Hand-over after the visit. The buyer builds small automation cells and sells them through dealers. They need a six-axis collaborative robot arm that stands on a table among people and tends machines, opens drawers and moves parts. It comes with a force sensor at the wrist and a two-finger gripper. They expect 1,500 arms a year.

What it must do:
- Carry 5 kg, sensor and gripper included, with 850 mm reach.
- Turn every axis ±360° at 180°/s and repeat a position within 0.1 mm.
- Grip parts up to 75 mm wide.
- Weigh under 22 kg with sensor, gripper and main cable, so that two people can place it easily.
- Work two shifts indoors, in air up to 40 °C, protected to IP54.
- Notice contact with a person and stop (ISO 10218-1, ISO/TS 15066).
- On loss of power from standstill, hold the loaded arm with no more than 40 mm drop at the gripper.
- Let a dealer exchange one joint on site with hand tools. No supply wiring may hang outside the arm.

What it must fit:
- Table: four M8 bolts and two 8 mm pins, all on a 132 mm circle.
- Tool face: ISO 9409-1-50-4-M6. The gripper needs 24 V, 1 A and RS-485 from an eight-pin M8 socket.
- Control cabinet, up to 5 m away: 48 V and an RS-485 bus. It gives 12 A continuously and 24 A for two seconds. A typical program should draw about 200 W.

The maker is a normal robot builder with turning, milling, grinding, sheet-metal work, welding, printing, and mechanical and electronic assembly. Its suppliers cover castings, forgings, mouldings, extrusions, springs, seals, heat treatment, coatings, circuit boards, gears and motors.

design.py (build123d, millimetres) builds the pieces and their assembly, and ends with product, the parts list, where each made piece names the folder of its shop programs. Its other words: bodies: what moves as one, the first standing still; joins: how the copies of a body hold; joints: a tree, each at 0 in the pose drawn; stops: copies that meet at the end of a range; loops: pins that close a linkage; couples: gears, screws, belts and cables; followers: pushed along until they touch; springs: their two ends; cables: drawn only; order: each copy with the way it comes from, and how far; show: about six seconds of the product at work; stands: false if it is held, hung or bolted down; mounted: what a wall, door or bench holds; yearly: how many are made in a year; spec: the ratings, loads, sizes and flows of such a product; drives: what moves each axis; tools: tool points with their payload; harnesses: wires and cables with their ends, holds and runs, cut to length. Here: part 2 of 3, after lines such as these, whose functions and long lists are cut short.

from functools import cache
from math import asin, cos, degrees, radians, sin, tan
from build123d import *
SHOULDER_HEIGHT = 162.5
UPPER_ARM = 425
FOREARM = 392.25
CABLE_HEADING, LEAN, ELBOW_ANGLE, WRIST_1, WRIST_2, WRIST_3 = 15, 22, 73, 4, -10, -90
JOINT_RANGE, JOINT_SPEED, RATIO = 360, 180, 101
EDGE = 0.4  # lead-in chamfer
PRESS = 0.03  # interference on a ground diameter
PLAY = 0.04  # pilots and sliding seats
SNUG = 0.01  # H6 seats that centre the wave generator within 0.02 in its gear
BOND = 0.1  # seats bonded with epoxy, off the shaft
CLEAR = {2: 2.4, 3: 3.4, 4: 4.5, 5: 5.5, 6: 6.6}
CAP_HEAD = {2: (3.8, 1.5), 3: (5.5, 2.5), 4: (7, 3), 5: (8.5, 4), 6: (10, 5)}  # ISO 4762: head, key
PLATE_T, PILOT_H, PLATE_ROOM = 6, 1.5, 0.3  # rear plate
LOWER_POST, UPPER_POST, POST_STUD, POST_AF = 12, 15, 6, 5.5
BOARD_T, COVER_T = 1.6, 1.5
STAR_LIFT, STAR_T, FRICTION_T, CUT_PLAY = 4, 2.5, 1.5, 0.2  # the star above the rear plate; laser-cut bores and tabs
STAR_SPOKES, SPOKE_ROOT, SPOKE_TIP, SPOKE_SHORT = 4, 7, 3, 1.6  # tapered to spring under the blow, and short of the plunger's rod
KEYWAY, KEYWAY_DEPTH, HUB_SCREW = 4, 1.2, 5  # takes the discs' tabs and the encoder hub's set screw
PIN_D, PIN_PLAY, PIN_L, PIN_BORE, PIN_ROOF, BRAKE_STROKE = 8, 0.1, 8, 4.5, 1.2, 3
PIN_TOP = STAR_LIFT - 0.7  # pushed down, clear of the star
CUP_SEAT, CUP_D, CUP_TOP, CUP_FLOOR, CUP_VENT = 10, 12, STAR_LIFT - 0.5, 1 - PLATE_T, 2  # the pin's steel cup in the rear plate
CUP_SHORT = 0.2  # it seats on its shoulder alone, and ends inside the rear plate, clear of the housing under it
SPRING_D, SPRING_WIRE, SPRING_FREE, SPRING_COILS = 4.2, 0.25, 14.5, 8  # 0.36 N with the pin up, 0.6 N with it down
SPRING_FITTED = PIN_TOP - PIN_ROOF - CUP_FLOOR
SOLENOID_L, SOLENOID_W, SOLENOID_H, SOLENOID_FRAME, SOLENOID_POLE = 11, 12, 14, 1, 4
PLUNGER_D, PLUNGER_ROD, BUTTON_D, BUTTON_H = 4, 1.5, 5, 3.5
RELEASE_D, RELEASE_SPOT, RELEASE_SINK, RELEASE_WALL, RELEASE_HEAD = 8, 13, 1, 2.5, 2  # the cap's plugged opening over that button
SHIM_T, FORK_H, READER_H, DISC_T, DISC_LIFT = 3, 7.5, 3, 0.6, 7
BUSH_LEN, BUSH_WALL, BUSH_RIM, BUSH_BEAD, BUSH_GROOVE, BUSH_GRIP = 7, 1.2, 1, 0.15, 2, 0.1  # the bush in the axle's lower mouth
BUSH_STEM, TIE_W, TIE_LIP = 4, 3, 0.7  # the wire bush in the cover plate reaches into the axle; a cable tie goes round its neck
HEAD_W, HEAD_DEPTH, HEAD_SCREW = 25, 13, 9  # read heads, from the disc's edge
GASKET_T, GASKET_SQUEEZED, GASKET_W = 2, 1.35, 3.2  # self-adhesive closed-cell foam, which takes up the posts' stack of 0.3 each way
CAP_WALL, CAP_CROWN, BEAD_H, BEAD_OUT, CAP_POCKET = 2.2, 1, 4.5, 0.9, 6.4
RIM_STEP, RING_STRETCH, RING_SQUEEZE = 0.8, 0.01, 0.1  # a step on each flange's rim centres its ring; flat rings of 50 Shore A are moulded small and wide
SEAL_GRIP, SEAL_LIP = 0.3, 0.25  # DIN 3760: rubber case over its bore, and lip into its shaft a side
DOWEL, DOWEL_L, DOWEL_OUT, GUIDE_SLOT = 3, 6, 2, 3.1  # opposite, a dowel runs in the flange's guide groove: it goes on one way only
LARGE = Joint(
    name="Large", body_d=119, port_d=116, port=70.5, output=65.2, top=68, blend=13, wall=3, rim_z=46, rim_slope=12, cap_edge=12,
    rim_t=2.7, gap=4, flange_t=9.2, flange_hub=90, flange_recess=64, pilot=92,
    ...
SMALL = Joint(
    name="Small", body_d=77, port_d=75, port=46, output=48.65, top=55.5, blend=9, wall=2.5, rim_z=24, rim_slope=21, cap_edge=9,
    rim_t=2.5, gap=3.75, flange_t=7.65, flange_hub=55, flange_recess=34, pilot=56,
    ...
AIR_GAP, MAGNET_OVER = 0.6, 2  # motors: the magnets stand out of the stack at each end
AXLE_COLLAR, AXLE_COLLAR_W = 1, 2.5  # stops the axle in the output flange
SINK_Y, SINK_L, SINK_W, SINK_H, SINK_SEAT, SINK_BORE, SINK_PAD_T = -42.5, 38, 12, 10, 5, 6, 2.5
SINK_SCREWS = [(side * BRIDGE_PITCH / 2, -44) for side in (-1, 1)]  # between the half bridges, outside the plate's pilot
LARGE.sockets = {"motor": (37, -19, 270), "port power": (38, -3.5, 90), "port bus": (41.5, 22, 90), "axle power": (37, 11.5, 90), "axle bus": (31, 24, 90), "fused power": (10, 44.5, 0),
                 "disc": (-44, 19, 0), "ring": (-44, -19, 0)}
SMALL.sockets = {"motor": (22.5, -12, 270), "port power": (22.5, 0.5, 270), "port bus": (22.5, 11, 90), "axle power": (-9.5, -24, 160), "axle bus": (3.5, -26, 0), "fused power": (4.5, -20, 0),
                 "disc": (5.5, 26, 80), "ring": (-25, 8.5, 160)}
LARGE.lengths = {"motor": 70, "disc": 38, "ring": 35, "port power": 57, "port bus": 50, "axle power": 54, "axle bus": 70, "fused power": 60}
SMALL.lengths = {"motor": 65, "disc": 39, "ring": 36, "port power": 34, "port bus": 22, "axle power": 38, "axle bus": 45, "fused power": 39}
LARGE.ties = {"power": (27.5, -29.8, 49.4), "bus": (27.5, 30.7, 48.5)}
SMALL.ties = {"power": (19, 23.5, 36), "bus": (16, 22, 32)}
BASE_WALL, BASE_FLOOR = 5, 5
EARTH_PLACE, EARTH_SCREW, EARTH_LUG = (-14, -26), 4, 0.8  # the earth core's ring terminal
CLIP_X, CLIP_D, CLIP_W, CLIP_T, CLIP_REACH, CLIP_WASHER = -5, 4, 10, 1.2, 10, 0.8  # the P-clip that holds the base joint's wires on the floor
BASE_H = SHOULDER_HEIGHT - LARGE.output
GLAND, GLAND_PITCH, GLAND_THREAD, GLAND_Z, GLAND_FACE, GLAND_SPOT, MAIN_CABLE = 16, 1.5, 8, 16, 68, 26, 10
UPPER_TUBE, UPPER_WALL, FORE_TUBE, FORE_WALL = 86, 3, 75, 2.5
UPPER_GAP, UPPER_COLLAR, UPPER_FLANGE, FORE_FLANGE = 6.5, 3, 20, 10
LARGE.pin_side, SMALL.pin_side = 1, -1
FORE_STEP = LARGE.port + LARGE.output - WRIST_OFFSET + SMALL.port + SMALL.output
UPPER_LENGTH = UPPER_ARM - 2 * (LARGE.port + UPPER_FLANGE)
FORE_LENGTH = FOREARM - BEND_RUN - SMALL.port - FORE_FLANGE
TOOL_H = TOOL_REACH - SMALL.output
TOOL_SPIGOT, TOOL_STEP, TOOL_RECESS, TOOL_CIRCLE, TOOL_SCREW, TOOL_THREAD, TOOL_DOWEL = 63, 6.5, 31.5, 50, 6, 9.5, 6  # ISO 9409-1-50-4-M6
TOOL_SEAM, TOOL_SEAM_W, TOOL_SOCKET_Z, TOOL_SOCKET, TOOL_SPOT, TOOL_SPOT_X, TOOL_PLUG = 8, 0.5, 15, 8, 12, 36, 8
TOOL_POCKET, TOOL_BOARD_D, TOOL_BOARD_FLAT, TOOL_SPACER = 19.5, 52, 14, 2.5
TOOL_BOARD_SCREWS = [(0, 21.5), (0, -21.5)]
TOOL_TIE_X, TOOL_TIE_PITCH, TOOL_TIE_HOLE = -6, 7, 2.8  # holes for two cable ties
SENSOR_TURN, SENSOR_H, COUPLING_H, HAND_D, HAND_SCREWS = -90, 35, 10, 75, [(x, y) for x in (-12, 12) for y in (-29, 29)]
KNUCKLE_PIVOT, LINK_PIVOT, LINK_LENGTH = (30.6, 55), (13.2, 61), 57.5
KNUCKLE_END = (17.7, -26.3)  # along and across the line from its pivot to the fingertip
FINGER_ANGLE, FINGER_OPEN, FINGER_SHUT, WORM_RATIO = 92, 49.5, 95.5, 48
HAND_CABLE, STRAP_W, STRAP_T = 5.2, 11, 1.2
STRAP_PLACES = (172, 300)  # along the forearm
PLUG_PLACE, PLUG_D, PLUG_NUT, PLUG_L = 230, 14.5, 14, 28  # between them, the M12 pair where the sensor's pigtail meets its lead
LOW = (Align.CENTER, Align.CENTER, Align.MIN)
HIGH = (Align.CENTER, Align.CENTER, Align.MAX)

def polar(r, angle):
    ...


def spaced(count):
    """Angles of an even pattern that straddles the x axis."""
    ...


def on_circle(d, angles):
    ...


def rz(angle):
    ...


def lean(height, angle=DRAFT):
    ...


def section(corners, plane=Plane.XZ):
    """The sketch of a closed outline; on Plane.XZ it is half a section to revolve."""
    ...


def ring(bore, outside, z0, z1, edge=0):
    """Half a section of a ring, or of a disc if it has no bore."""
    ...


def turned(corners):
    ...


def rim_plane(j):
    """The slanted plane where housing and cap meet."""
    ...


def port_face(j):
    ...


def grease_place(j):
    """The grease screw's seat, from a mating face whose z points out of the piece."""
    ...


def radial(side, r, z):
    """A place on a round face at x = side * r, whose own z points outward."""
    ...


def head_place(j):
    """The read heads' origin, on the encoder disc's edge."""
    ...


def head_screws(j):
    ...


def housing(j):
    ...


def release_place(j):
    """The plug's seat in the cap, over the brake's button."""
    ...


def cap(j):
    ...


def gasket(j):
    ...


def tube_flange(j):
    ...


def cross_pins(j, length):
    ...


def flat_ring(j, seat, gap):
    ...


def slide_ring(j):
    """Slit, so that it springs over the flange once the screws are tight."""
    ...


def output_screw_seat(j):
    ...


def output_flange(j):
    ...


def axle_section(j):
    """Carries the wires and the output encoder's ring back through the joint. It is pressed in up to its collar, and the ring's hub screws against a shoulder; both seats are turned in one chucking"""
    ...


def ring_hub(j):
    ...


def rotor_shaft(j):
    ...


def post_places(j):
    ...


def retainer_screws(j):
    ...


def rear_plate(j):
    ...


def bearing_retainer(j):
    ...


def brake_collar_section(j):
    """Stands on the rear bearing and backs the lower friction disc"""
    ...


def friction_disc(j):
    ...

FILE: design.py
def star_outline(j):
    root, tip = j.friction_d / 2, j.brake_r - SPOKE_SHORT
    with BuildSketch() as star:
        Circle(root)
        with PolarLocations(0, STAR_SPOKES):
            Polygon((root - 1, -SPOKE_ROOT / 2), (tip, -SPOKE_TIP / 2), (tip, SPOKE_TIP / 2), (root - 1, SPOKE_ROOT / 2), align=None)
        fillet([v for v in star.vertices() if Vector(v).length < tip], j.spoke_fillet)
        fillet([v for v in star.vertices() if Vector(v).length > tip], 0.8)
        Circle((j.journal + CUT_PLAY) / 2, mode=Mode.SUBTRACT)
    return star.sketch


def brake_star(j):
    with BuildPart() as star:
        extrude(star_outline(j), STAR_T)
    return star.part


def brake_cup_section():
    """The pin's only guide, which takes the star's blow into the rear plate; z = 0 is that plate's top"""
    seat = (CUP_SEAT + PRESS) / 2
    return [(0, CUP_SHORT - PLATE_T), (seat, CUP_SHORT - PLATE_T, EDGE), (seat, 0), (CUP_D / 2, 0), (CUP_D / 2, CUP_TOP, EDGE), (PIN_D / 2, CUP_TOP, 0.3), (PIN_D / 2, CUP_FLOOR), (0, CUP_FLOOR)]


def make_brake_cup():
    with BuildPart() as cup:
        revolve(section(brake_cup_section()), Axis.Z)
        Hole(CUP_VENT / 2)
    return cup.part


def brake_pin_section():
    """Hollow for its spring, which lifts it between the star's spokes; drawn pushed down"""
    r, low, roof = (PIN_D - PIN_PLAY) / 2, PIN_TOP - PIN_L, PIN_TOP - PIN_ROOF
    return [(0, roof), (PIN_BORE / 2, roof), (PIN_BORE / 2, low), (r, low, 0.3), (r, PIN_TOP, 0.2), (0, PIN_TOP)]


def make_brake_pin():
    return turned(brake_pin_section())


def make_brake_spring():
    """Drawn as the sleeve that its coils fill, with the pin pushed down"""
    return turned(ring(SPRING_D - 2 * SPRING_WIRE, SPRING_D, 0, SPRING_FITTED))


def encoder_hub_section(j):
    return ring(j.hub_seat, j.hub_d, j.hub, j.disc, 0.3)


def hub_screw_place(j):
    return radial(-1, j.key_floor + HUB_SCREW, j.disc - 3)


def encoder_hub(j):
    with BuildPart() as hub:
        revolve(section(encoder_hub_section(j)), Axis.Z)
        with Locations(on_circle(j.disc_circle, spaced(4))):
            Cylinder(1, j.disc, align=LOW, mode=Mode.SUBTRACT)
        with Locations(hub_screw_place(j)):
            Hole(1.5, HUB_SCREW + 1)
    return hub.part


def shim_outline():
    with BuildSketch() as shim:
        with Locations((HEAD_SCREW - 1, 0)):
            RectangleRounded(11, HEAD_W + 2, 4)
        with Locations((HEAD_SCREW, -HEAD_SCREW), (HEAD_SCREW, HEAD_SCREW)):
            Circle(CLEAR[3] / 2, mode=Mode.SUBTRACT)
    return shim.sketch


def make_encoder_bracket():
    with BuildPart() as bracket:
        extrude(shim_outline(), SHIM_T)
    return bracket.part


BUSH_EYE, TONGUE_R, TONGUE_L, TONGUE_W = 13, 42.5, 4.5, 3  # on the large cover plate


def cover_outline(j):
    """Square with a bay for the plugs on the large joint, a disc with three ears on the small one; both are notched for the read heads and slotted for the wire bush."""
    with BuildSketch() as cover:
        if j is LARGE:
            side = 2 * polar(j.post_circle / 2, j.posts[0])[0] + 8
            RectangleRounded(side, side, 4)
            with BuildSketch(mode=Mode.SUBTRACT):
                with Locations((side / 2, 0)):
                    RectangleRounded(32, side - 16, 4)
                Circle(j.disc_d / 2 + 1, mode=Mode.SUBTRACT)
            fillet(cover.vertices().group_by(Axis.X)[-1].sort_by(Axis.Y)[1:3], 3.5)
            with Locations(polar(BUSH_EYE, j.head_angle)):  # the bush drops in here
                Circle(j.bush_d / 2 + 0.5, mode=Mode.SUBTRACT)
            x, y = polar(j.brake_r, j.brake_angle)
            SlotCenterPoint((x, y / 2), (x, y), BUTTON_D + 2, mode=Mode.SUBTRACT)  # the brake's button stands through
            with BuildSketch(mode=Mode.SUBTRACT):  # a tongue beside each rear post
                for width, mode in ((TONGUE_W + 2 * COVER_T, Mode.ADD), (TONGUE_W, Mode.SUBTRACT)):
                    with Locations([rz(angle) * Pos(TONGUE_R, 0) for angle in j.posts[1:3]]):
                        Circle(width / 2, mode=mode)
                        Rectangle(TONGUE_L, width, align=(Align.MAX, Align.CENTER), mode=mode)
        else:
            Circle(j.disc_d / 2 + 0.5)
            with PolarLocations(j.post_circle / 4, len(j.posts), j.posts[0]):
                SlotCenterToCenter(j.post_circle / 2, 7)
        with Locations(head_place(j) * Pos(5, 0)):
            RectangleRounded(18, HEAD_W + 4 if j is LARGE else 12, 1.5, mode=Mode.SUBTRACT)
        with Locations(rz(j.head_angle) * Pos(-j.bush_d / 2, 0)):
            RectangleRounded(j.bush_d / 2 + BUSH_EYE + 1, j.bush_web - CUT_PLAY, 1, align=(Align.MIN, Align.CENTER), mode=Mode.SUBTRACT)
        with Locations(post_places(j)):
            Circle(CLEAR[3] / 2, mode=Mode.SUBTRACT)
    return cover.sketch


def cover_plate(j):
    with BuildPart() as cover:
        extrude(cover_outline(j), COVER_T)
    return cover.part


def wire_bush_section(j):
    bore, stem, r, neck = j.bush_bore / 2, (j.axle_bore - CUT_PLAY) / 2, j.bush_d / 2, j.bush_bore / 2 + BUSH_WALL
    low, under, lip = j.axle_top - BUSH_STEM, j.cover - BUSH_RIM, j.neck + TIE_W
    return [(bore, low, 0.7), (stem, low, EDGE), (stem, under), (r, under), (r, j.neck), (neck, j.neck), (neck, lip), (neck + TIE_LIP, lip), (neck + TIE_LIP, lip + TIE_LIP), (bore, lip + TIE_LIP, EDGE)]


def wire_bush(j):
    """Two grooves slide into the cover plate's slot; the wires are tied to its half neck, so that their twist ends here."""
    with BuildPart() as bush:
        revolve(section(wire_bush_section(j)), Axis.Z)
        with Locations([(0, side * (j.bush_web + j.bush_d) / 2, j.cover) for side in (1, -1)]):
            Box(j.bush_d, j.bush_d, COVER_T, align=LOW, mode=Mode.SUBTRACT)
        with Locations((-j.bush_d / 2, 0, j.neck)):
            Box(j.bush_d, j.bush_d, 2 * TIE_W, align=LOW, mode=Mode.SUBTRACT)
    return bush.part


def axle_bush_section(j):
    """Keeps the wires off the axle's lower mouth; its bead snaps into a groove"""
    stem, bead, bore = (j.axle_bore + BUSH_GRIP) / 2, j.axle_bore / 2 + BUSH_BEAD, j.axle_bore / 2 - BUSH_WALL
    mouth = j.axle_seat - AXLE_COLLAR
    low, top = mouth - BUSH_RIM, mouth + BUSH_LEN
    return [(bore, low, 1.2), (j.axle_d / 2, low, EDGE), (j.axle_d / 2, mouth), (stem, mouth), (stem, top - 1.5), (bead, top - 1.5), (bead, top, EDGE), (bore, top, EDGE)]


# ================================================================ bought pieces inside a joint
def roller_track(j):
    """The crossed rollers: radius where the rings meet, height of their middle, half their diagonal."""
    return j.spline_d / 2 + 0.5, (j.spline_top + j.seat - j.flex_t) / 2, j.screw - 0.5


def gear_bearing(j):
    """Outer ring and rollers of the gear's crossed roller bearing."""
    (r, mid, half), low, high = roller_track(j), j.spline_top + 0.5, j.seat - j.flex_t
    with BuildPart() as outer:
        revolve(section([(r, low), ((j.gear_d - SNUG) / 2, low, EDGE), ((j.gear_d - SNUG) / 2, high), (r, high), (r, mid + half), (r - half, mid), (r, mid - half)]), Axis.Z)
        with Locations(on_circle(j.bolt_circle, spaced(j.gear_screws))):
            Hole(CLEAR[j.screw] / 2)
    return outer.part


def circular_spline(j):
    """The rigid toothed ring with the bearing's inner ring; its 202 teeth are drawn smooth"""
    (r, mid, half), high, teeth = roller_track(j), j.seat - j.flex_t - 0.5, j.teeth_d / 2 + 0.1
    with BuildPart() as spline:
        revolve(section([(teeth, j.gear_face), (j.spline_d / 2, j.gear_face, EDGE), (j.spline_d / 2, j.spline_top), (r - 0.05, j.spline_top), (r - 0.05, mid - half), (r - half - 0.05, mid),
                         (r - 0.05, mid + half), (r - 0.05, high), (teeth + 2, high), (teeth + 2, j.spline_top), (teeth, j.spline_top)]), Axis.Z)
        with Locations([(x, y, j.gear_face) for x, y in on_circle(j.out_circle, spaced(j.out_screws))]):
            Cylinder(j.screw / 2, 2 * j.screw, align=LOW, mode=Mode.SUBTRACT)
    return spline.part


def flexspline(j):
    r, wall, brim = j.teeth_d / 2, 0.6, j.spline_d / 2 + 1
    with BuildPart() as hat:
        revolve(section([(r - wall, j.gear_face + 0.5), (r, j.gear_face + 0.5), (r, j.seat - 1 - wall, 1.5), (brim, j.seat - 1 - wall), (brim, j.seat - j.flex_t), ((j.gear_d - SNUG) / 2, j.seat - j.flex_t),
                         ((j.gear_d - SNUG) / 2, j.seat, EDGE), (brim, j.seat), (brim, j.seat - 1), (r - wall, j.seat - 1, 1.8)]), Axis.Z)
        with Locations(on_circle(j.bolt_circle, spaced(j.gear_screws))):
            Hole(CLEAR[j.screw] / 2)
    return hat.part


def wave_generator(j):
    r, low, race = j.teeth_d / 2 - 0.7, j.gear_face + 0.8, j.teeth_d / 14
    return turned([(j.shaft_end / 2, low), (r - 1.3 * race, low), (r - 1.3 * race, low + 1), (r - 0.4 * race, low + 1), (r - 0.4 * race, low), (r, low), (r, j.spline_top, EDGE), (j.shaft_end / 2, j.spline_top, 0.2)])


MOTOR_SLOTS, MOTOR_POLES = 18, 20


def stator(j):
    with BuildPart() as stack:
        revolve(section(ring(j.gap_d, j.stator_d - BOND / 2, j.stack, j.stack_top)), Axis.Z)
        with PolarLocations(j.gap_d / 2, MOTOR_SLOTS):
            Box(2.4, 1.2, j.body_d, mode=Mode.SUBTRACT)
    return stack.part


def windings(j):
    with BuildPart() as coils:
        for z in (j.stack - j.winding, j.stack_top):
            revolve(section(ring(j.gap_d + 2.6, j.stator_d - 2 * j.stator_rim, z, z + j.winding, 0.8)), Axis.Z)
        with Locations((0, 0, j.stack - j.winding), (0, 0, j.stack_top + j.winding)):
            with PolarLocations(j.gap_d / 2, MOTOR_SLOTS):
                Box(j.stator_d - j.gap_d, 1, j.winding, mode=Mode.SUBTRACT)
    return coils.part


def rotor(j):
    with BuildPart() as magnets:
        revolve(section(ring(j.rotor_bore, j.gap_d - 2 * AIR_GAP, j.stack - MAGNET_OVER, j.stack_top + MAGNET_OVER)), Axis.Z)
        with PolarLocations(j.gap_d / 2 - AIR_GAP, MOTOR_POLES):
            Box(4, 0.5, j.body_d, mode=Mode.SUBTRACT)
    return magnets.part


RACE = 0.4  # the balls are drawn as a ridge on the outer ring, which runs in the inner ring's track


def bearing_inner(j):
    r, mid = j.inner_ring / 2, j.bearing_w / 2
    return turned([(j.journal / 2, 0), (r, 0), (r, mid - RACE), (r - RACE, mid), (r, mid + RACE), (r, j.bearing_w), (j.journal / 2, j.bearing_w)])


def bearing_outer(j):
    r, outside, mid = j.inner_ring / 2 + 0.02, j.bearing_d / 2, j.bearing_w / 2
    shield = outside - (j.inner_ring - j.journal) / 2
    return turned([(r, 0.3), (shield, 0.3), (shield, 0), (outside, 0), (outside, j.bearing_w), (shield, j.bearing_w), (shield, j.bearing_w - 0.3), (r, j.bearing_w - 0.3),
                   (r, mid + RACE), (r - RACE, mid), (r, mid - RACE)])


def wave_washer(j):
    """Drawn as the ring that its waves sweep, at the working height"""
    return turned(ring(j.bearing_d - 4.6, j.bearing_d - 0.4, 0, j.wave_h))


def clutch_spring(j):
    """Drawn as the ring that its waves sweep, at the working height"""
    return turned(ring(j.journal + 0.6, j.friction_d - 0.4, 0, j.clutch_h))


def circlip(j):
    """DIN 471, sprung into its groove."""
    r = j.clip_groove / 2
    with BuildPart() as clip:
        with BuildSketch():
            with Locations((0, 0.2 * j.clip_w)):
                Circle(r + 0.8 * j.clip_w)
            with PolarLocations(r + j.clip_lug / 2 - 0.2, 2, -110, 80):
                RectangleRounded(j.clip_lug, j.clip_lug - 0.4, 0.8)
                Circle(j.clip_hole / 2, mode=Mode.SUBTRACT)
            Circle(r, mode=Mode.SUBTRACT)
            Polygon((0, 0), polar(2 * r, -102), polar(2 * r, -78), align=None, mode=Mode.SUBTRACT)
        extrude(amount=j.clip_t)
    return clip.part


def lip_seal(shaft, bore, width):
    """Its open side, at the top, faces the grease."""
    r, outside, wall = shaft / 2, (bore + SEAL_GRIP) / 2, min(1.5, (bore - shaft) / 8)
    return turned([(r + 0.7 * wall, 0), (outside, 0, 0.3), (outside, width, 0.3), (outside - wall, width), (outside - wall, wall), (r + 1.7 * wall, wall), (r + 1.3 * wall, width - 0.5),
                   (r + 0.3 * wall, width - 0.5), (r - SEAL_LIP, width - 1.2)])


def make_brake_solenoid():
    with BuildPart() as solenoid:
        Box(SOLENOID_L, SOLENOID_W, SOLENOID_H, align=LOW)
        with Locations((0, 0, SOLENOID_FRAME)):
            Box(SOLENOID_L, SOLENOID_W - 2 * SOLENOID_FRAME, SOLENOID_H - 2 * SOLENOID_FRAME, align=LOW, mode=Mode.SUBTRACT)
        Cylinder(SOLENOID_W / 2 - SOLENOID_FRAME - 0.2, SOLENOID_H, align=LOW)
        Hole((PLUNGER_ROD + PIN_PLAY) / 2)
        with Locations((0, 0, SOLENOID_POLE)):
            Cylinder((PLUNGER_D + PIN_PLAY) / 2, SOLENOID_H, align=LOW, mode=Mode.SUBTRACT)
    return solenoid.part


def make_brake_plunger():
    """The solenoid's own, drawn pulled in: push rod with its stop ring, soft iron core, and a button that frees the brake by hand."""
    rod, core, tip, top = PLUNGER_ROD / 2, PLUNGER_D / 2, PIN_TOP - LOWER_POST - BOARD_T, SOLENOID_H + BUTTON_H
    return turned([(0, tip), (rod, tip, 0.2), (rod, -BRAKE_STROKE - 0.5), (core, -BRAKE_STROKE - 0.5), (core, -BRAKE_STROKE), (rod, -BRAKE_STROKE), (rod, SOLENOID_POLE), (core, SOLENOID_POLE),
                   (core, top - 1.5), (BUTTON_D / 2, top - 1.5), (BUTTON_D / 2, top, EDGE), (0, top)])


def encoder_disc(j):
    with BuildPart() as disc:
        revolve(section(ring(j.hub_seat, j.disc_d, j.disc, j.disc + DISC_T)), Axis.Z)
        with Locations([(x, y, j.disc) for x, y in on_circle(j.disc_circle, spaced(4))]):
            Hole(CLEAR[2] / 2)
    return disc.part


def encoder_ring(j):
    return turned(ring(j.ring_seat, j.magnet_d, j.magnet, j.axle_top, 0.1))


def read_head(nose, height):
    """A head that reaches inward by nose from the disc's edge."""
    with BuildPart() as head:
        half = HEAD_W / 2
        extrude(section([(-nose, -4), (1, -5), (5, -half), (HEAD_DEPTH, -half, 2), (HEAD_DEPTH, half, 2), (5, half), (1, 5), (-nose, 4)], Plane.XY), height)
        with Locations((HEAD_SCREW, -HEAD_SCREW), (HEAD_SCREW, HEAD_SCREW)):
            Hole(CLEAR[3] / 2)
    return head.part


def make_optical_head():
    with BuildPart() as fork:
        add(read_head(2.8, FORK_H))
        with Locations((-2, 0, DISC_LIFT - SHIM_T + DISC_T / 2)):
            Box(5.6, HEAD_W, DISC_T + 1.2, mode=Mode.SUBTRACT)
    return fork.part


def make_magnetic_head():
    return read_head((LARGE.disc_d - LARGE.magnet_d) / 2 - 0.5, READER_H)


def board_holes(j):
    """x, y and diameter: the hub, the solenoid's rod, and the posts."""
    return [(0, 0, j.hub_d + 2), (*polar(j.brake_r, j.brake_angle), PLUNGER_D + 1), *((x, y, 3.2) for x, y in post_places(j) + head_screws(j))]


def bare_board(d, flat, holes):
    with BuildPart() as board:
        Cylinder(d / 2, BOARD_T, align=LOW)
        split(bisect_by=Plane.YZ.offset(flat), keep=Keep.BOTTOM)
        for x, y, hole in holes:
            with Locations((x, y)):
                Hole(hole / 2)
    return board.part


def tool_board_holes():
    return [*((x, y, 3.2) for x, y in TOOL_BOARD_SCREWS), *((TOOL_TIE_X, k * TOOL_TIE_PITCH, TOOL_TIE_HOLE) for k in (-1, 0, 1))]


def make_tool_board():
    return bare_board(TOOL_BOARD_D, TOOL_BOARD_FLAT, tool_board_holes())


# ================================================================ standard parts
def socket_screw(d, length, head, key, depth):
    with BuildPart() as screw:
        revolve(section([(0, -length), (d / 2, -length, 0.12 * d), (d / 2, 0), *head, (0, head[-1][1])]), Axis.Z)
        with BuildSketch(Plane.XY.offset(head[-1][1])):
            RegularPolygon(key / 2, 6, major_radius=False)
        extrude(amount=-depth, mode=Mode.SUBTRACT)
    return screw.part


def cap_screw(d, length):
    head, key = CAP_HEAD[d]
    return socket_screw(d, length, [(head / 2, 0), (head / 2, d, 0.08 * d)], key, 0.55 * d)


def button_screw(length):
    """ISO 7380 M3."""
    return socket_screw(3, length, [(2.85, 0), (2.85, 0.25), (2.6, 0.7), (2, 1.25), (1.25, 1.65)], 2, 1.1)


def flange_screw(j):
    """Hexagon screw with a captive washer."""
    with BuildPart() as screw:
        revolve(section([(0, -j.port_screw_len + j.washer_t), (j.screw / 2, -j.port_screw_len + j.washer_t, EDGE), (j.screw / 2, 0), (j.washer / 2, 0), (j.washer / 2, j.washer_t), (0, j.washer_t)]), Axis.Z)
        with BuildSketch(Plane.XY.offset(j.washer_t)):
            RegularPolygon(j.hexagon / 2, 6, major_radius=False)
        extrude(amount=j.hexagon_h)
    return screw.part


def standoff(length, stud=POST_STUD):
    with BuildPart() as post:
        with BuildSketch():
            RegularPolygon(POST_AF / 2, 6, major_radius=False, rotation=30)
        extrude(amount=length)
        Cylinder(1.5, stud, align=HIGH)
        with Locations((0, 0, length)):
            Hole(1.5, POST_STUD + 0.5)
    return post.part


def make_tool_socket():
    with BuildPart() as socket:
        revolve(section([(0, -8), (TOOL_SOCKET / 2, -8, EDGE), (TOOL_SOCKET / 2, 0), (5, 0), (5, 2, EDGE), (TOOL_SOCKET / 2, 2), (TOOL_SOCKET / 2, 10, EDGE), (2.9, 10), (2.9, 4), (0, 4)]), Axis.Z)
        with Locations([(x, y, 4) for x, y in [(0, 0), *on_circle(3.8, spaced(7))]]):
            Cylinder(0.3, 5, align=LOW)
    return socket.part


def make_tool_recess_plug():
    r, through = TOOL_PLUG / 2 + 0.15, TOOL_POCKET + TOOL_STEP - TOOL_H
    return turned([(0, through - 2), (r - 0.5, through - 2), (r + 0.4, through), (r, through), (r, 0), (r + 2, 0), (r + 2, 1.2, EDGE), (2, 1.2), (2, -4), (0, -4)])


def make_release_plug():
    """Pulled out by its head to reach the brake's button; z = 0 is its seat in the cap."""
    r = RELEASE_D / 2 + 0.15
    return turned([(0, -RELEASE_WALL - 2), (r - 0.5, -RELEASE_WALL - 2), (r + 0.4, -RELEASE_WALL), (r, -RELEASE_WALL), (r, 0), (r + 2, 0), (r + 2, RELEASE_HEAD, EDGE), (0, RELEASE_HEAD)])


def make_set_screw():
    """ISO 4026 M3."""
    with BuildPart() as screw:
        revolve(section([(0, -HUB_SCREW), (1.5, -HUB_SCREW, 0.36), (1.5, 0), (0, 0)]), Axis.Z)
        with BuildSketch():
            RegularPolygon(0.75, 6, major_radius=False)
        extrude(amount=-2, mode=Mode.SUBTRACT)
    return screw.part


def make_dowel():
    """ISO 2338."""
    return turned(ring(0, DOWEL, 0, DOWEL_L, 0.3))


GLAND_H, GLAND_AF = 24, 19


def make_cable_gland():
    with BuildPart() as gland:
        revolve(section([(MAIN_CABLE / 2, -GLAND_THREAD), (GLAND / 2, -GLAND_THREAD, 0.8), (GLAND / 2, 0), (GLAND / 2 + 1, 0), (GLAND / 2 + 1, GLAND_H, 3), (MAIN_CABLE / 2, GLAND_H)]), Axis.Z)
        for z, height in ((0, 5), (9, 10)):
            with BuildSketch(Plane.XY.offset(z)):
                RegularPolygon(GLAND_AF / 2, 6, major_radius=False, rotation=30)
                Circle(MAIN_CABLE / 2, mode=Mode.SUBTRACT)
            extrude(amount=height)
    return gland.part


def make_cable_clip():
    """A nylon P-clip, drawn shut; the wires run along y."""
    r, bend, leg, end = (CLIP_D + CLIP_T) / 2, 1 + CLIP_T / 2, 1.5 * CLIP_T + CUT_PLAY, CLIP_REACH + CLIP_W / 2
    fall = degrees(asin((r + CLIP_T / 2 - leg - bend) / (r + bend)))
    knee = polar(r + bend, fall)[0]
    with BuildPart() as clip:
        with BuildLine(Plane.XZ) as band:
            Line((end, CLIP_T / 2), (0, CLIP_T / 2))
            CenterArc((0, r + CLIP_T / 2), r, -90, -270 - fall)
            CenterArc((knee, leg + bend), bend, 180 - fall, 90 + fall)
            Line((knee, leg), (end, leg))
        with BuildSketch(Plane.YZ.offset(end)):
            Rectangle(CLIP_W, CLIP_T, align=(Align.CENTER, Align.MIN))
        sweep(path=band.line)
        with Locations((CLIP_REACH, 0)):
            Hole(EARTH_SCREW / 2 + CUT_PLAY)
        fillet(clip.edges().filter_by(Axis.Z).group_by(Axis.X)[-1], 0.4 * CLIP_W)
    return clip.part


# ================================================================ bought force sensor and gripper
PALM_TOP, PALM_THICK, PALM_SEAT = 74, 39, 8
KNUCKLE_T, FINGER_T, LINK_T, PAD_W, HAND_PIN, HAND_PLAY = 12, 24, 35, 22, 5, 0.1
SENSOR_SEAT, COUPLING_SEAT = 8, 3.5
SENSOR_LUG, STUB = 46, 11.5


def linkage():
    """The finger's parallelogram in the x-z plane: knuckle pivot, knuckle end, outer and inner fingertip pivots, link pivot."""
    a, d = Vector(KNUCKLE_PIVOT), Vector(LINK_PIVOT)
    arm = Vector(polar(LINK_LENGTH, FINGER_ANGLE))
    return [(p.X, p.Y) for p in (a, a + Vector(KNUCKLE_END).rotate(Axis.Z, FINGER_ANGLE), a + arm, d + arm, d)]


PIVOT_A, PIVOT_B, PIVOT_C, PIVOT_E, PIVOT_D = linkage()
PAD_FACE, PAD_LOW, PAD_HIGH, PAD_T = PIVOT_E[0] - 7.5, PIVOT_E[1] + 7, PIVOT_E[1] + 44, 1.5


def bar(start, end, width):
    """The sketch of a link between two pivots."""
    with BuildSketch(Plane.XZ) as link:
        SlotCenterPoint((Vector(start) + Vector(end)) / 2, start, width)
    return link.sketch


def eyes(pivots, d):
    with BuildSketch(Plane.XZ) as holes:
        with Locations(pivots):
            Circle(d / 2)
    return holes.sketch


def both_sides(*pivots):
    return [(side * x, z) for x, z in pivots for side in (1, -1)]


def make_force_sensor():
    r = HAND_D / 2
    with BuildPart() as sensor:
        revolve(section([(0, 0), (TOOL_SPIGOT / 2 + PLAY, 0), (TOOL_SPIGOT / 2 + PLAY, -4, EDGE), (r, -4, 1), (r, 4), (r - 1, 4), (r - 1, 5), (r, 5), (r, SENSOR_H - 7, 1), (r - 3, SENSOR_H - 7),
                         (r - 3, SENSOR_H - 3), (TOOL_SPIGOT / 2, SENSOR_H - 3), (TOOL_SPIGOT / 2, SENSOR_H, EDGE), (0, SENSOR_H)]), Axis.Z)
        with BuildSketch(Plane.XY.offset(6)):  # cable outlet
            with Locations((0, -SENSOR_LUG + 8)):
                RectangleRounded(30, 16, 3)
        extrude(amount=SENSOR_H - 15)
        with Locations([(x, y, SENSOR_H) for x, y in on_circle(TOOL_CIRCLE, spaced(4))]):
            CounterBoreHole(CLEAR[6] / 2, 5.5, SENSOR_H - SENSOR_SEAT)
        with Locations([(x, y, SENSOR_H) for x, y in on_circle(TOOL_CIRCLE, (0, 90, 180, 270))]):
            Hole(3, 10)
    return sensor.part


def make_gripper_coupling():
    with BuildPart() as coupling:
        revolve(section([(0, 0), (TOOL_SPIGOT / 2 + PLAY, 0), (TOOL_SPIGOT / 2 + PLAY, -2.5, EDGE), (HAND_D / 2, -2.5, 1), (HAND_D / 2, COUPLING_H, 0.6), (0, COUPLING_H)]), Axis.Z)
        with Locations([(x, y, COUPLING_H) for x, y in on_circle(TOOL_CIRCLE, (0, 90, 180, 270))]):
            CounterBoreHole(CLEAR[6] / 2, 5.5, COUPLING_H - COUPLING_SEAT)
        with Locations([(x, y, COUPLING_H) for x, y in HAND_SCREWS]):
            Hole(2.5, COUPLING_H - 1)
    return coupling.part


WORM_D, WORM_SHAFT, WORM_LOW, WORM_HIGH, WORM_FOOT = 13, 6, 44, 66, 30


def make_gripper_palm():
    with BuildPart() as palm:
        revolve(section([(0, 0), (HAND_D / 2, 0, 0.6), (HAND_D / 2, 30), (HAND_D / 2 + 5, 46), (HAND_D / 2 + 5, 60), (22, PALM_TOP), (0, PALM_TOP)]), Axis.Z)
        half = PALM_THICK / 2
        extrude(section([(-40, 0), (40, 0), (40, 14), (30, 26), (30, 44), (half, 52), (half, PALM_TOP, 3), (-half, PALM_TOP, 3), (-half, 52), (-30, 44), (-30, 26), (-40, 14)], Plane.YZ),
                HAND_D, both=True, mode=Mode.INTERSECT)
        for side in (1, -1):
            extrude(section([(0, WORM_LOW), (side * 12, 33), (side * 50, 33), (side * 50, 80), (side * 9, 80), (side * 7, WORM_HIGH), (0, WORM_HIGH)]), KNUCKLE_T / 2 + HAND_PLAY, both=True, mode=Mode.SUBTRACT)
            cheeks = [(-19.5, 55), (19.5, 55), (39, 78), (-39, 78)]  # room for the inner links
            extrude(section(cheeks, Plane.XZ.offset(side * (FINGER_T / 2 + HAND_PLAY))), 20, dir=(0, -side, 0), mode=Mode.SUBTRACT)
        revolve(section(worm_section(0.05)), Axis.Z, mode=Mode.SUBTRACT)
        extrude(eyes(both_sides(PIVOT_A, PIVOT_D), HAND_PIN), half, both=True, mode=Mode.SUBTRACT)
        with Locations([(x, y, PALM_TOP) for x, y in HAND_SCREWS]):
            CounterBoreHole(CLEAR[5] / 2, 4.7, PALM_TOP - PALM_SEAT)
    return palm.part


def worm_section(play):
    shaft, r = WORM_SHAFT / 2 + play, WORM_D / 2 + 10 * play
    return [(0, WORM_FOOT - play), (shaft, WORM_FOOT - play), (shaft, WORM_LOW + 1), (r, WORM_LOW + 1), (r, WORM_HIGH - 1), (shaft, WORM_HIGH - 1), (shaft, PALM_TOP - 3 + play), (0, PALM_TOP - 3 + play)]


def make_gripper_worm():
    return turned(worm_section(0))


def make_gripper_knuckle():
    with BuildPart() as knuckle:
        extrude(bar(PIVOT_A, PIVOT_B, 13), KNUCKLE_T / 2, both=True)
        with BuildSketch(Plane.XZ):  # worm wheel sector, teeth drawn smooth
            with BuildLine():
                teeth = CenterArc(PIVOT_A, PIVOT_A[0] - WORM_D / 2 - 0.3, 175, 53)
                Polyline(teeth @ 1, PIVOT_A, teeth @ 0)
            make_face()
        extrude(amount=KNUCKLE_T / 2, both=True)
        extrude(eyes([PIVOT_A], HAND_PIN + HAND_PLAY), KNUCKLE_T, both=True, mode=Mode.SUBTRACT)
        extrude(eyes([PIVOT_B], HAND_PIN), KNUCKLE_T, both=True, mode=Mode.SUBTRACT)
    return knuckle.part


def make_gripper_finger():
    with BuildPart() as finger:
        extrude(bar(PIVOT_B, PIVOT_C, 13), FINGER_T / 2, both=True)
        chamfer(finger.faces().filter_by(Axis.Y).edges(), 1)
        extrude(eyes([PIVOT_B], 26), KNUCKLE_T / 2, both=True, mode=Mode.SUBTRACT)
        extrude(eyes([PIVOT_C], 26), KNUCKLE_T / 2 + HAND_PLAY, both=True, mode=Mode.SUBTRACT)
        extrude(eyes([PIVOT_B, PIVOT_C], HAND_PIN), FINGER_T, both=True, mode=Mode.SUBTRACT)
    return finger.part


def make_gripper_link():
    with BuildPart() as link:
        extrude(bar(PIVOT_D, PIVOT_E, 10), LINK_T / 2, both=True)
        chamfer(link.faces().filter_by(Axis.Y).edges(), 1)
        extrude(eyes([PIVOT_D], 48), FINGER_T / 2 + 2 * HAND_PLAY, both=True, mode=Mode.SUBTRACT)
        extrude(eyes([PIVOT_E], 30), KNUCKLE_T / 2 + HAND_PLAY, both=True, mode=Mode.SUBTRACT)
        extrude(eyes([PIVOT_D], HAND_PIN + HAND_PLAY), LINK_T, both=True, mode=Mode.SUBTRACT)
        extrude(eyes([PIVOT_E], HAND_PIN), LINK_T, both=True, mode=Mode.SUBTRACT)
    return link.part


def make_gripper_fingertip():
    back = PAD_FACE + PAD_T
    with BuildPart() as tip:
        extrude(bar(PIVOT_C, PIVOT_E, 11), KNUCKLE_T / 2, both=True)
        extrude(section([PIVOT_C, (PIVOT_C[0], PIVOT_C[1] + 5), (back + 6, PAD_LOW + 12), (back + 2, PAD_LOW + 12), (back + 2.5, PIVOT_E[1])]), KNUCKLE_T / 2, both=True)
        extrude(section([(back, PAD_LOW), (back + 7, PAD_LOW), (back + 5, PAD_HIGH, 2), (back, PAD_HIGH)]), PAD_W / 2, both=True)
        extrude(eyes([PIVOT_C, PIVOT_E], HAND_PIN + HAND_PLAY), PAD_W, both=True, mode=Mode.SUBTRACT)
    return tip.part


def make_gripper_pad():
    with BuildPart() as pad:
        with Locations((PAD_FACE + PAD_T / 2, 0, PAD_LOW)):
            Box(PAD_T, PAD_W, PAD_HIGH - PAD_LOW, align=LOW)
    return pad.part


def gripper_pin(length):
    return turned(ring(0, HAND_PIN, -length / 2, length / 2, EDGE))


STRAP_CABLE = FORE_TUBE / 2 + HAND_CABLE / 2 + 0.2  # the cable's centre under a strap

def make_strap():
    """A hook-and-loop band round the tube and the cable, which lies toward +x."""
    with BuildPart() as strap:
        with BuildSketch():
            for grow, mode in ((STRAP_T, Mode.ADD), (0, Mode.SUBTRACT)):
                tube, cable, spread = FORE_TUBE / 2 + grow, HAND_CABLE / 2 + 0.1 + grow, 31
                with BuildLine():
                    wide = CenterArc((0, 0), tube, spread, 360 - 2 * spread)
                    tight = CenterArc((STRAP_CABLE, 0), cable, -spread, 2 * spread)
                    Line(wide @ 1, tight @ 0)
                    Line(tight @ 1, wide @ 0)
                make_face(mode=mode)
        extrude(amount=STRAP_W / 2, both=True)
    return strap.part


def make_lead_plug():
    """Plug and socket, screwed together by their knurled rings."""
    bore, r = HAND_CABLE / 2, PLUG_D / 2
    with BuildPart() as pair:
        revolve(section([(bore, 0), (r, 0, 0.8), (r, PLUG_NUT, 0.8), (r - 1.5, PLUG_NUT), (bore + 1.2, PLUG_L, EDGE), (bore, PLUG_L)]), Axis.Z)
        with PolarLocations(r, 18):
            Cylinder(0.5, 0.6 * PLUG_NUT, align=LOW, mode=Mode.SUBTRACT)
        mirror(about=Plane.XY)
    return pair.part


# ================================================================ the made pieces by size
def make_large_housing():
    return housing(LARGE)


def make_small_housing():
    return housing(SMALL)


def make_large_cap():
    return cap(LARGE)


def make_small_cap():
    return cap(SMALL)


def make_large_cap_gasket():
    return gasket(LARGE)


def make_small_cap_gasket():
    return gasket(SMALL)


def make_large_output_flange():
    return output_flange(LARGE)


def make_small_output_flange():
    return output_flange(SMALL)


def make_large_axle():
    return turned(axle_section(LARGE))


def make_small_axle():
    return turned(axle_section(SMALL))


def make_large_rotor_shaft():
    return rotor_shaft(LARGE)


def make_small_rotor_shaft():
    return rotor_shaft(SMALL)


def make_large_rear_plate():
    return rear_plate(LARGE)


def make_small_rear_plate():
    return rear_plate(SMALL)


def make_large_bearing_retainer():
    return bearing_retainer(LARGE)


def make_small_bearing_retainer():
    return bearing_retainer(SMALL)


def make_large_ring_hub():
    return ring_hub(LARGE)


def make_small_ring_hub():
    return ring_hub(SMALL)


def make_large_brake_collar():
    return turned(brake_collar_section(LARGE))


def make_small_brake_collar():
    return turned(brake_collar_section(SMALL))


def make_large_brake_star():
    return brake_star(LARGE)


def make_small_brake_star():
    return brake_star(SMALL)


def make_large_encoder_hub():
    return encoder_hub(LARGE)


def make_small_encoder_hub():
    return encoder_hub(SMALL)


def make_large_cover_plate():
    return cover_plate(LARGE)


def make_small_cover_plate():
    return cover_plate(SMALL)


def make_large_friction_disc():
    return friction_disc(LARGE)


def make_small_friction_disc():
    return friction_disc(SMALL)


def make_large_axle_bush():
    return turned(axle_bush_section(LARGE))


def make_small_axle_bush():
    return turned(axle_bush_section(SMALL))


def make_large_wire_bush():
    return wire_bush(LARGE)


def make_small_wire_bush():
    return wire_bush(SMALL)


def make_large_slide_ring():
    return slide_ring(LARGE)


def make_small_slide_ring():
    return slide_ring(SMALL)


def make_large_flat_ring():
    return flat_ring(LARGE, LARGE.ring_r, LARGE.gap)


def make_small_flat_ring():
    return flat_ring(SMALL, SMALL.ring_r, SMALL.gap)


def make_large_drive_board():
    return bare_board(LARGE.board_d, LARGE.flat, board_holes(LARGE))


def make_small_drive_board():
    return bare_board(SMALL.board_d, SMALL.flat, board_holes(SMALL))


def make_upper_tube_flange():
    return tube_flange(LARGE)


def make_forearm_flange():
    return tube_flange(SMALL)


def make_tube_flat_ring():
    return flat_ring(LARGE, LARGE.step_r, UPPER_GAP + RIM_STEP)


# ================================================================ the chain of frames
def output_on(face, j):
    """The frame of an output flange that lies on this face."""
    return face * Pos(0, 0, j.output)


def carried_by(output, carrier):
    """The frame of a small joint whose port lies on that output."""
    return output * Pos(0, 0, -carrier.output) * port_face(SMALL).inverse()


BASE = rz(CABLE_HEADING)
OUT1 = output_on(BASE * Pos(0, 0, BASE_H), LARGE)
J1 = Pos(0, 0, SHOULDER_HEIGHT) * rz(-90)
OUT2 = output_on(J1 * port_face(LARGE), LARGE)
J2 = OUT2 * rz(180 + LEAN)
J3 = J2 * Pos(UPPER_ARM, 0, 0) * rz(180)
OUT3 = J3 * rz(180 + ELBOW_ANGLE)
BEND = OUT3 * Pos(0, 0, -FORE_STEP)
J4 = BEND * Pos(FOREARM, 0, 0) * Rot(0, 180, 0)
OUT4 = J4 * rz(WRIST_1 - 90)
J5 = carried_by(OUT4, SMALL)
OUT5 = J5 * rz(WRIST_2 - 90)
J6 = carried_by(OUT5, SMALL)
OUT6 = J6 * rz(WRIST_3)
FLIP = Rot(180, 0, 0)
TOOL = OUT6 * Pos(0, 0, -SMALL.output) * Rot(0, 180, 0)
TOOL_BOARD = TOOL * Pos(0, 0, TOOL_POCKET - TOOL_SPACER) * FLIP
SENSOR = TOOL * Pos(0, 0, TOOL_H) * rz(SENSOR_TURN)
HAND = SENSOR * Pos(0, 0, SENSOR_H + COUPLING_H)
GLAND_PLACE = BASE * Pos(GLAND_FACE, 0, GLAND_Z) * Rot(0, 90, 0)
SOCKET_PLACE = TOOL * Pos(TOOL_SPOT_X, 0, TOOL_SOCKET_Z) * Rot(0, 90, 0)

# name, size, frame and body of the housing, frame and body of the output
AXES = [("base", LARGE, J1, "turret", OUT1, "base"), ("shoulder", LARGE, J2, "upper arm", OUT2, "turret"), ("elbow", LARGE, J3, "upper arm", OUT3, "forearm"),
        ("wrist 1", SMALL, J4, "forearm", OUT4, "wrist 1 link"), ("wrist 2", SMALL, J5, "wrist 1 link", OUT5, "wrist 2 link"), ("wrist 3", SMALL, J6, "wrist 2 link", OUT6, "tool")]
LINKS = ["base", "turret", "upper arm", "forearm", "wrist 1 link", "wrist 2 link", "tool"]

PLACES, BODIES = {}, {link: [] for link in LINKS}
JOINS, JOINTS, COUPLES, FOLLOWERS, DRIVES, STOPS, SPRINGS, LOOPS, ORDER = [], [], [], [], [], [], [], [], []


def point(frame, x=0, y=0, z=0):
    return [round(v, 4) for v in (frame * Pos(x, y, z)).position]


def way(frame, x=0, y=0, z=1):
    return [round(v, 7) for v in (frame * Pos(x, y, z)).position - frame.position]


def place(piece, frame, body):
    """Adds a copy of a piece to a body, and gives the copy's name."""
    PLACES.setdefault(piece, []).append(frame)
    BODIES.setdefault(body, []).append(f"{piece}-{len(PLACES[piece])}")
    return BODIES[body][-1]


def pattern(piece, frame, spots, z, body, turn=Pos()):
    return [place(piece, frame * Pos(x, y, z) * turn, body) for x, y in spots]


def put(names, direction, travel=150):
    return {"put": [names] if isinstance(names, str) else list(names), "from": direction, "travel": travel}


def hinge(name, on, moves, frame, **more):
    JOINTS.append({"name": name, "type": "hinge", "on": on, "moves": moves, "at": point(frame), "axis": way(frame), **more})


def build_joint(name, j, frame, body, out, out_body):
    """Places all pieces of one joint with their joins and motions, and gives its copies and its steps of assembly."""
    size, spin, up, down = j.name + " ", name + " rotor", way(frame), way(frame, z=-1)
    brake = frame * rz(j.brake_angle) * Pos(j.brake_r, 0, j.plate_top)
    head = frame * head_place(j) * Pos(0, 0, j.board_top)
    c = {part: place(size + part, frame, body) for part in ("housing", "cap", "gear bearing", "flexspline", "stator", "windings", "rear plate")}
    c |= {part: place(size + part, out, out_body) for part in ("output flange", "circular spline", "axle", "axle bush", "ring hub", "encoder ring")}
    c |= {part: place(size + part, frame, spin) for part in ("rotor shaft", "rotor", "wave generator", "brake collar", "encoder hub", "encoder disc")}
    c |= {part: place(size + part, frame * Pos(0, 0, z), spin) for part, z in (("clutch spring", j.clutch), ("circlip", j.clip))}
    c |= {part: place(size + part, frame * Pos(0, 0, z), body)
          for part, z in (("lip seal", j.seal_top - j.seal_w), ("wave washer", j.front_seat), ("bearing retainer", j.retainer), ("drive board", j.board), ("cover plate", j.cover))}
    c |= {part: place(size + part, out * Pos(0, 0, z), out_body) for part, z in (("slide ring", j.end - j.gap), ("inner seal", j.seal_floor))}
    c |= {part: place(part, head * Pos(0, 0, z), body) for part, z in (("Encoder bracket", 0), ("Optical head", SHIM_T), ("Magnetic head", SHIM_T + FORK_H))}
    c["flat ring"] = place(size + "flat ring", out * Pos(0, 0, j.end - j.gap), out_body)
    c["gasket"] = place(size + "cap gasket", frame * rim_plane(j).location * Pos(lean(GASKET_SQUEEZED, j.rim_slope), 0), body)
    c["wire bush"] = place(size + "wire bush", frame * rz(j.head_angle), body)
    c["release plug"] = place("Release plug", frame * Pos(*release_place(j)), body)
    set_screw = place("Set screw", frame * hub_screw_place(j), spin)
    star = place(size + "brake star", frame * rz(j.brake_angle + 180 / STAR_SPOKES) * Pos(0, 0, j.star), name + " brake star")
    discs = [place(size + "friction disc", frame * Pos(0, 0, z - FRICTION_T), spin) for z in (j.star, j.clutch, j.clip)]  # the third backs the spring
    inner = [place(size + "bearing inner ring", frame * Pos(0, 0, z), spin) for z in (j.front_bearing, j.rear_bearing)]
    outer = [place(size + "bearing outer ring", frame * Pos(0, 0, z), body) for z in (j.front_bearing, j.rear_bearing)]
    cup, pin = place("Brake cup", brake, body), place("Brake pin", brake, name + " brake pin")
    spring = place("Brake spring", brake * Pos(0, 0, CUP_FLOOR), body)
    solenoid, plunger = (place(part, brake * Pos(0, 0, LOWER_POST + BOARD_T), owner) for part, owner in (("Brake solenoid", body), ("Brake plunger", name + " plunger")))
    gear_screws = pattern(size + "gear screw", frame, on_circle(j.bolt_circle, spaced(j.gear_screws)), j.spline_top + 0.5, body, FLIP)
    out_screws = pattern(size + "output screw", out, on_circle(j.out_circle, spaced(j.out_screws)), output_screw_seat(j), out_body, FLIP)
    plate_screws = pattern("Plate screw", frame, on_circle(j.plate_circle, j.plate_screws), j.plate_top, body)
    retainer_bolts = pattern(size + "retainer screw", frame, retainer_screws(j), j.retainer_seat, body)
    board_posts = pattern("Board post", frame, post_places(j) + head_screws(j), j.plate_top, body)
    c["cover posts"] = pattern("Cover post", frame, post_places(j), j.board_top, body)
    c["cap posts"] = pattern(size + "cap post", frame, post_places(j), j.cover + COVER_T, body)
    head_bolts = pattern("Head screw", frame, head_screws(j), j.magnet + READER_H, body)
    disc_screws = pattern("Disc screw", frame, on_circle(j.disc_circle, spaced(4)), j.disc + DISC_T, spin)
    c["cap screws"] = pattern("Cap screw", frame, post_places(j), j.cap_seat + CAP_WALL, body)

    plate_steps = [{"put": [c["rear plate"]]}, put(cup, up, 30), put([inner[1], outer[1]], down, 30), put(c["bearing retainer"], down, 30), put(retainer_bolts, up, 30)]
    if j is LARGE:
        block, pad = (place(part, frame * Pos(0, 0, j.plate_top + z), body) for part, z in (("Heat block", 0), ("Thermal pad", SINK_H)))
        plate_steps += [put(part, up, 30) for part in (block, pattern("Plate screw", frame, SINK_SCREWS, j.plate_top + SINK_SEAT, body), pad)]
        JOINS.append([pad, block, "glue"])

    shaft, flange = c["rotor shaft"], c["output flange"]
    JOINS.extend([c[part], c[seat], "glue"] for part, seat in (("stator", "housing"), ("rotor", "rotor shaft"), ("encoder ring", "ring hub"), ("gasket", "cap")))
    JOINS.append([solenoid, c["drive board"], "solder"])
    JOINS.extend([part, seat, "press"] for part, seat in (
        (inner[0], shaft), (inner[1], shaft), (c["wave generator"], shaft), (c["lip seal"], c["housing"]), (c["inner seal"], flange), (c["axle"], flange),
        (c["axle bush"], c["axle"]), (cup, c["rear plate"]), (c["wire bush"], c["cover plate"]), (c["release plug"], c["cap"])))
    on, moves = sorted((body, out_body), key=LINKS.index)
    hinge(name, on, moves, frame, range=[-JOINT_RANGE, JOINT_RANGE])  # no stops: the controller keeps the arm off itself
    hinge(spin, body, spin, frame)
    hinge(name + " brake slip", spin, name + " brake star", frame, holds_by=[discs[1], star])
    COUPLES.append({"follows": spin, "drive": name, "ratio": RATIO if moves == out_body else -RATIO, "between": [c["wave generator"], c["circular spline"]], "unit": True})
    # Rated is the gear's figure for its full life; stretched out with 5 kg, shoulder and wrists work between rated and peak
    DRIVES.append({"joint": name, "by": [c["stator"], c["rotor"]], "rated": j.rated, "peak": j.peak, "speed": JOINT_SPEED, "brake": True})
    for joint, slider in ((name + " brake", name + " plunger"), (name + " brake pin", name + " brake pin")):
        JOINTS.append({"name": joint, "type": "slide", "on": body, "moves": slider, "at": point(brake), "axis": up, "range": [0, BRAKE_STROKE]})
    STOPS.extend({"joint": name + " brake", "at": at, "between": [plunger, solenoid]} for at in (0, BRAKE_STROKE))
    FOLLOWERS.append({"joint": name + " brake pin", "between": [pin, plunger], "toward": 1})
    SPRINGS.append({"copy": spring, "from": [body, point(brake, z=CUP_FLOOR)], "to": [name + " brake pin", point(brake, z=PIN_TOP - PIN_ROOF)]})

    c["steps"] = [
        {"put": [c["housing"]]}, put([c["stator"], c["windings"]], up), put(c["wave washer"], up),
        {"group": name + " shaft", "steps": [{"put": [shaft]}, put(c["rotor"], up), put([inner[0], outer[0]], down)]}, put(f"@{name} shaft", up),
        {"group": name + " rear plate", "steps": plate_steps}, put(f"@{name} rear plate", up), put(plate_screws, up),  # pressed on by the inner ring, with the shaft's far end on the anvil
        put([c["gear bearing"], c["flexspline"], c["circular spline"], c["wave generator"]], down), put(gear_screws, down), put(c["lip seal"], down),
        {"group": name + " output", "steps": [{"put": [flange]}, put(c["inner seal"], up), put(c["axle"], down), put(c["axle bush"], down)]}, put(f"@{name} output", down), put(out_screws, down),
        *(put(part, up) for part in (c["brake collar"], discs[0], star, discs[1], c["clutch spring"], discs[2], c["circlip"], c["encoder hub"])), put(set_screw, way(frame, -1, 0, 0), 10),
        put(spring, up), put(pin, up), put(board_posts, up),
        {"group": name + " board", "steps": [{"put": [c["drive board"]]}, put([solenoid, plunger], up, 30)]}, put(f"@{name} board", up), put(c["cover posts"], up),
        put(c["encoder disc"], up), put(disc_screws, up),
        {"group": name + " ring", "steps": [{"put": [c["ring hub"]]}, put(c["encoder ring"], up, 20)]}, put(f"@{name} ring", up), put(c["Encoder bracket"], up),
        {"put": [c["Optical head"]], "path": [way(head, 3.2, 0, 0), way(head, z=60)]}, put(c["Magnetic head"], up), put(head_bolts, up),
        {"group": name + " cover", "steps": [{"put": [c["cover plate"]]}, {"put": [c["wire bush"]], "path": [way(head, BUSH_EYE if j is LARGE else j.disc_d, 0, 0), way(head, z=20)]}]},
        put(f"@{name} cover", up), put(c["cap posts"], up)]
    c["closing"] = [{"group": name + " cap", "steps": [{"put": [c["cap"]]}, put(c["gasket"], down, 55), put(c["release plug"], up, 30)]}, put(f"@{name} cap", up, 55), put(c["cap screws"], up, 55)]
    return c


def dowel(frame, out, body, *seats):
    """A dowel that is pressed in against the frame's z, until so much stands out."""
    pin = place("Dowel", frame * Pos(0, 0, out - DOWEL_L), body)
    JOINS.extend([pin, seat, "press"] for seat in seats)
    return put(pin, way(frame), 20)


def flange_screws(j, flange, body, carrier):
    """The guide dowel and the screws for one keyhole flange; its frame lies on the mating face, with z into the flange."""
    # They stand two turns out until the flange is twisted on, and a flat spanner then tightens them through the gap
    return [dowel(flange * Pos(j.bolt_circle / 2, 0), DOWEL_OUT, body, carrier),
            put(pattern(j.name + " flange screw", flange, on_circle(j.bolt_circle, spaced(j.port_screws)), j.rim_t, body), way(flange), 30)]


def twist_on(group, j, flange, side, body, screw=None):
    """Keyholes over the heads, a twist, then the lock screw. Side 1: the group brings the flange; -1: it brings the screws."""
    return [{**put("@" + group, way(flange, z=side), 60), "turn": {"at": point(flange), "axis": way(flange), "angle": -side * j.twist}},
            put(place(screw or j.name + " lock screw", flange * grease_place(j), body), way(flange, -1, 0, 0), 30)]


def close_gap(c):
    # Only the slit ring opens; every flat ring is endless, waits on the housing beside its gap and is stretched into it
    return [{"put": [c["slide ring"]], "in_place": "opened"}, {"put": [c["flat ring"]], "in_place": "opened"}]


base_foot = place("Base foot", BASE, "base")
gland = place("Cable gland", GLAND_PLACE, "base")
earth_screw = place("Earth screw", BASE * Pos(*EARTH_PLACE, BASE_FLOOR + EARTH_LUG), "base")
cable_clip = place("Cable clip", BASE * Pos(CLIP_X, 0, BASE_FLOOR) * rz(90), "base")
clip_washer, clip_screw = (place(part, BASE * Pos(CLIP_X, CLIP_REACH, BASE_FLOOR + 2 * CLIP_T + CUT_PLAY + z), "base") for part, z in (("Clip washer", 0), ("Clip screw", CLIP_WASHER)))
UNITS = [build_joint(*axis) for axis in AXES]
FACES = [out * Pos(0, 0, -j.output) for _, j, _, _, out, _ in AXES]
TUBE_ENDS = [J2 * port_face(LARGE), J3 * port_face(LARGE), J4 * port_face(SMALL)]
upper_flanges = [place("Upper tube flange", end, "upper arm") for end in TUBE_ENDS[:2]]
upper_rings = [place("Tube flat ring", end * Pos(0, 0, LARGE.rim_t - RIM_STEP), "upper arm") for end in TUBE_ENDS[:2]]
UPPER, FORE = TUBE_ENDS[0] * Pos(0, 0, UPPER_FLANGE), TUBE_ENDS[2] * Pos(0, 0, FORE_FLANGE)
upper_tube = place("Upper tube", UPPER, "upper arm")
bend = place("Elbow bend", BEND, "forearm")
fore_flange = place("Forearm flange", TUBE_ENDS[2], "forearm")
fore_rings = {part: place("Small " + part, TUBE_ENDS[2] * Pos(0, 0, SMALL.rim_t), "forearm") for part in ("slide ring", "flat ring")}
fore_tube = place("Forearm tube", FORE, "forearm")
JOINS += [[upper_tube, upper_flanges[0], "glue"], [upper_tube, upper_flanges[1], "glue"], [fore_tube, bend, "glue"], [fore_tube, fore_flange, "glue"]]
upper_pins = [dowel(UPPER * spot, 0, "upper arm", upper_tube, end) for spot, end in zip(cross_pins(LARGE, UPPER_LENGTH), upper_flanges)]
fore_pins = [dowel(FORE * spot, 0, "forearm", fore_tube, end) for spot, end in zip(cross_pins(SMALL, FORE_LENGTH), (fore_flange, bend))]

tool_flange = place("Tool flange", TOOL, "tool")
tool_board = place("Tool board", TOOL_BOARD, "tool")
tool_spacers = pattern("Tool board spacer", TOOL_BOARD, TOOL_BOARD_SCREWS, -TOOL_SPACER, "tool")
tool_screws = pattern("Tool board screw", TOOL_BOARD, TOOL_BOARD_SCREWS, BOARD_T, "tool")
tool_socket = place("Tool socket", SOCKET_PLACE, "tool")
tool_plug = place("Tool recess plug", TOOL * Pos(0, 0, TOOL_H - TOOL_STEP), "tool")
JOINS.append([tool_plug, tool_flange, "press"])

sensor = place("Force sensor", SENSOR, "tool")
coupling = place("Gripper coupling", SENSOR * Pos(0, 0, SENSOR_H), "tool")
palm, worm = place("Gripper palm", HAND, "tool"), place("Gripper worm", HAND, "gripper worm")
gripper = [palm, worm]
hinge("gripper worm", "tool", "gripper worm", HAND)
for side, frame in (("upper", HAND), ("lower", HAND * rz(180))):
    a, b, c, e, d = (frame * Pos(x, 0, z) * Rot(90, 0, 0) for x, z in linkage())
    knuckle, link, tip = (f"{side} {part}" for part in ("knuckle", "link", "fingertip"))
    sector = place("Gripper knuckle", frame, knuckle)
    gripper += [sector, place("Gripper finger", frame, knuckle), place("Finger pin", b, knuckle), place("Finger pin", c, knuckle), place("Gripper link", frame, link), place("Link pin", e, link),
                place("Gripper fingertip", frame, tip), place("Gripper pad", frame, tip), place("Knuckle pin", a, "tool"),
                *(place("Link stub", d * Pos(0, 0, end * (LINK_T + 1 - STUB) / 2), "tool") for end in (1, -1))]
    if side == "upper":
        hinge("grip", "tool", knuckle, a, range=[FINGER_OPEN - FINGER_ANGLE, FINGER_SHUT - FINGER_ANGLE])
        COUPLES.append({"follows": "gripper worm", "drive": "grip", "ratio": WORM_RATIO, "between": [worm, sector], "unit": True})
    else:
        hinge(knuckle, "tool", knuckle, a)
        COUPLES.append({"follows": knuckle, "drive": "gripper worm", "ratio": 1 / WORM_RATIO, "between": [sector, worm], "unit": True})
    hinge(link, "tool", link, d)
    hinge(tip, knuckle, tip, c)
    LOOPS.append({"between": [tip, link], "at": point(e), "axis": way(e)})
DRIVES.append({"joint": "grip", "by": [palm, worm], "rated": 5, "peak": 13, "speed": 80})
LEAD_LINE = BEND * Rot(0, 90, 0) * rz(-80)
LEAD_PAIR = LEAD_LINE * Pos((FORE_TUBE + PLUG_D) / 2, 0, PLUG_PLACE)
lead_pair = place("Lead plug", LEAD_PAIR, "forearm")
STRAPS = [TOOL * Pos(0, 0, TOOL_SOCKET_Z + (TOOL_SPOT + STRAP_W) / 2) * rz(SENSOR_TURN - 140), *(LEAD_LINE * Pos(0, 0, x) for x in STRAP_PLACES[::-1])]
straps = [place("Strap", frame, body) for frame, body in zip(STRAPS, ("tool", "forearm", "forearm"))]
JOINS += [[strap, carrier, "tie"] for strap, carrier in zip(straps, (tool_flange, fore_tube, fore_tube))]

# Each joint is built aside, with the screws standing in its port, and then twisted on
# All threads but those of the caps and the lock screws get medium threadlocker, which also seals the earth screw, the gland and the tool socket
along_tool, HOUSINGS = way(TOOL), [unit["housing"] for unit in UNITS]
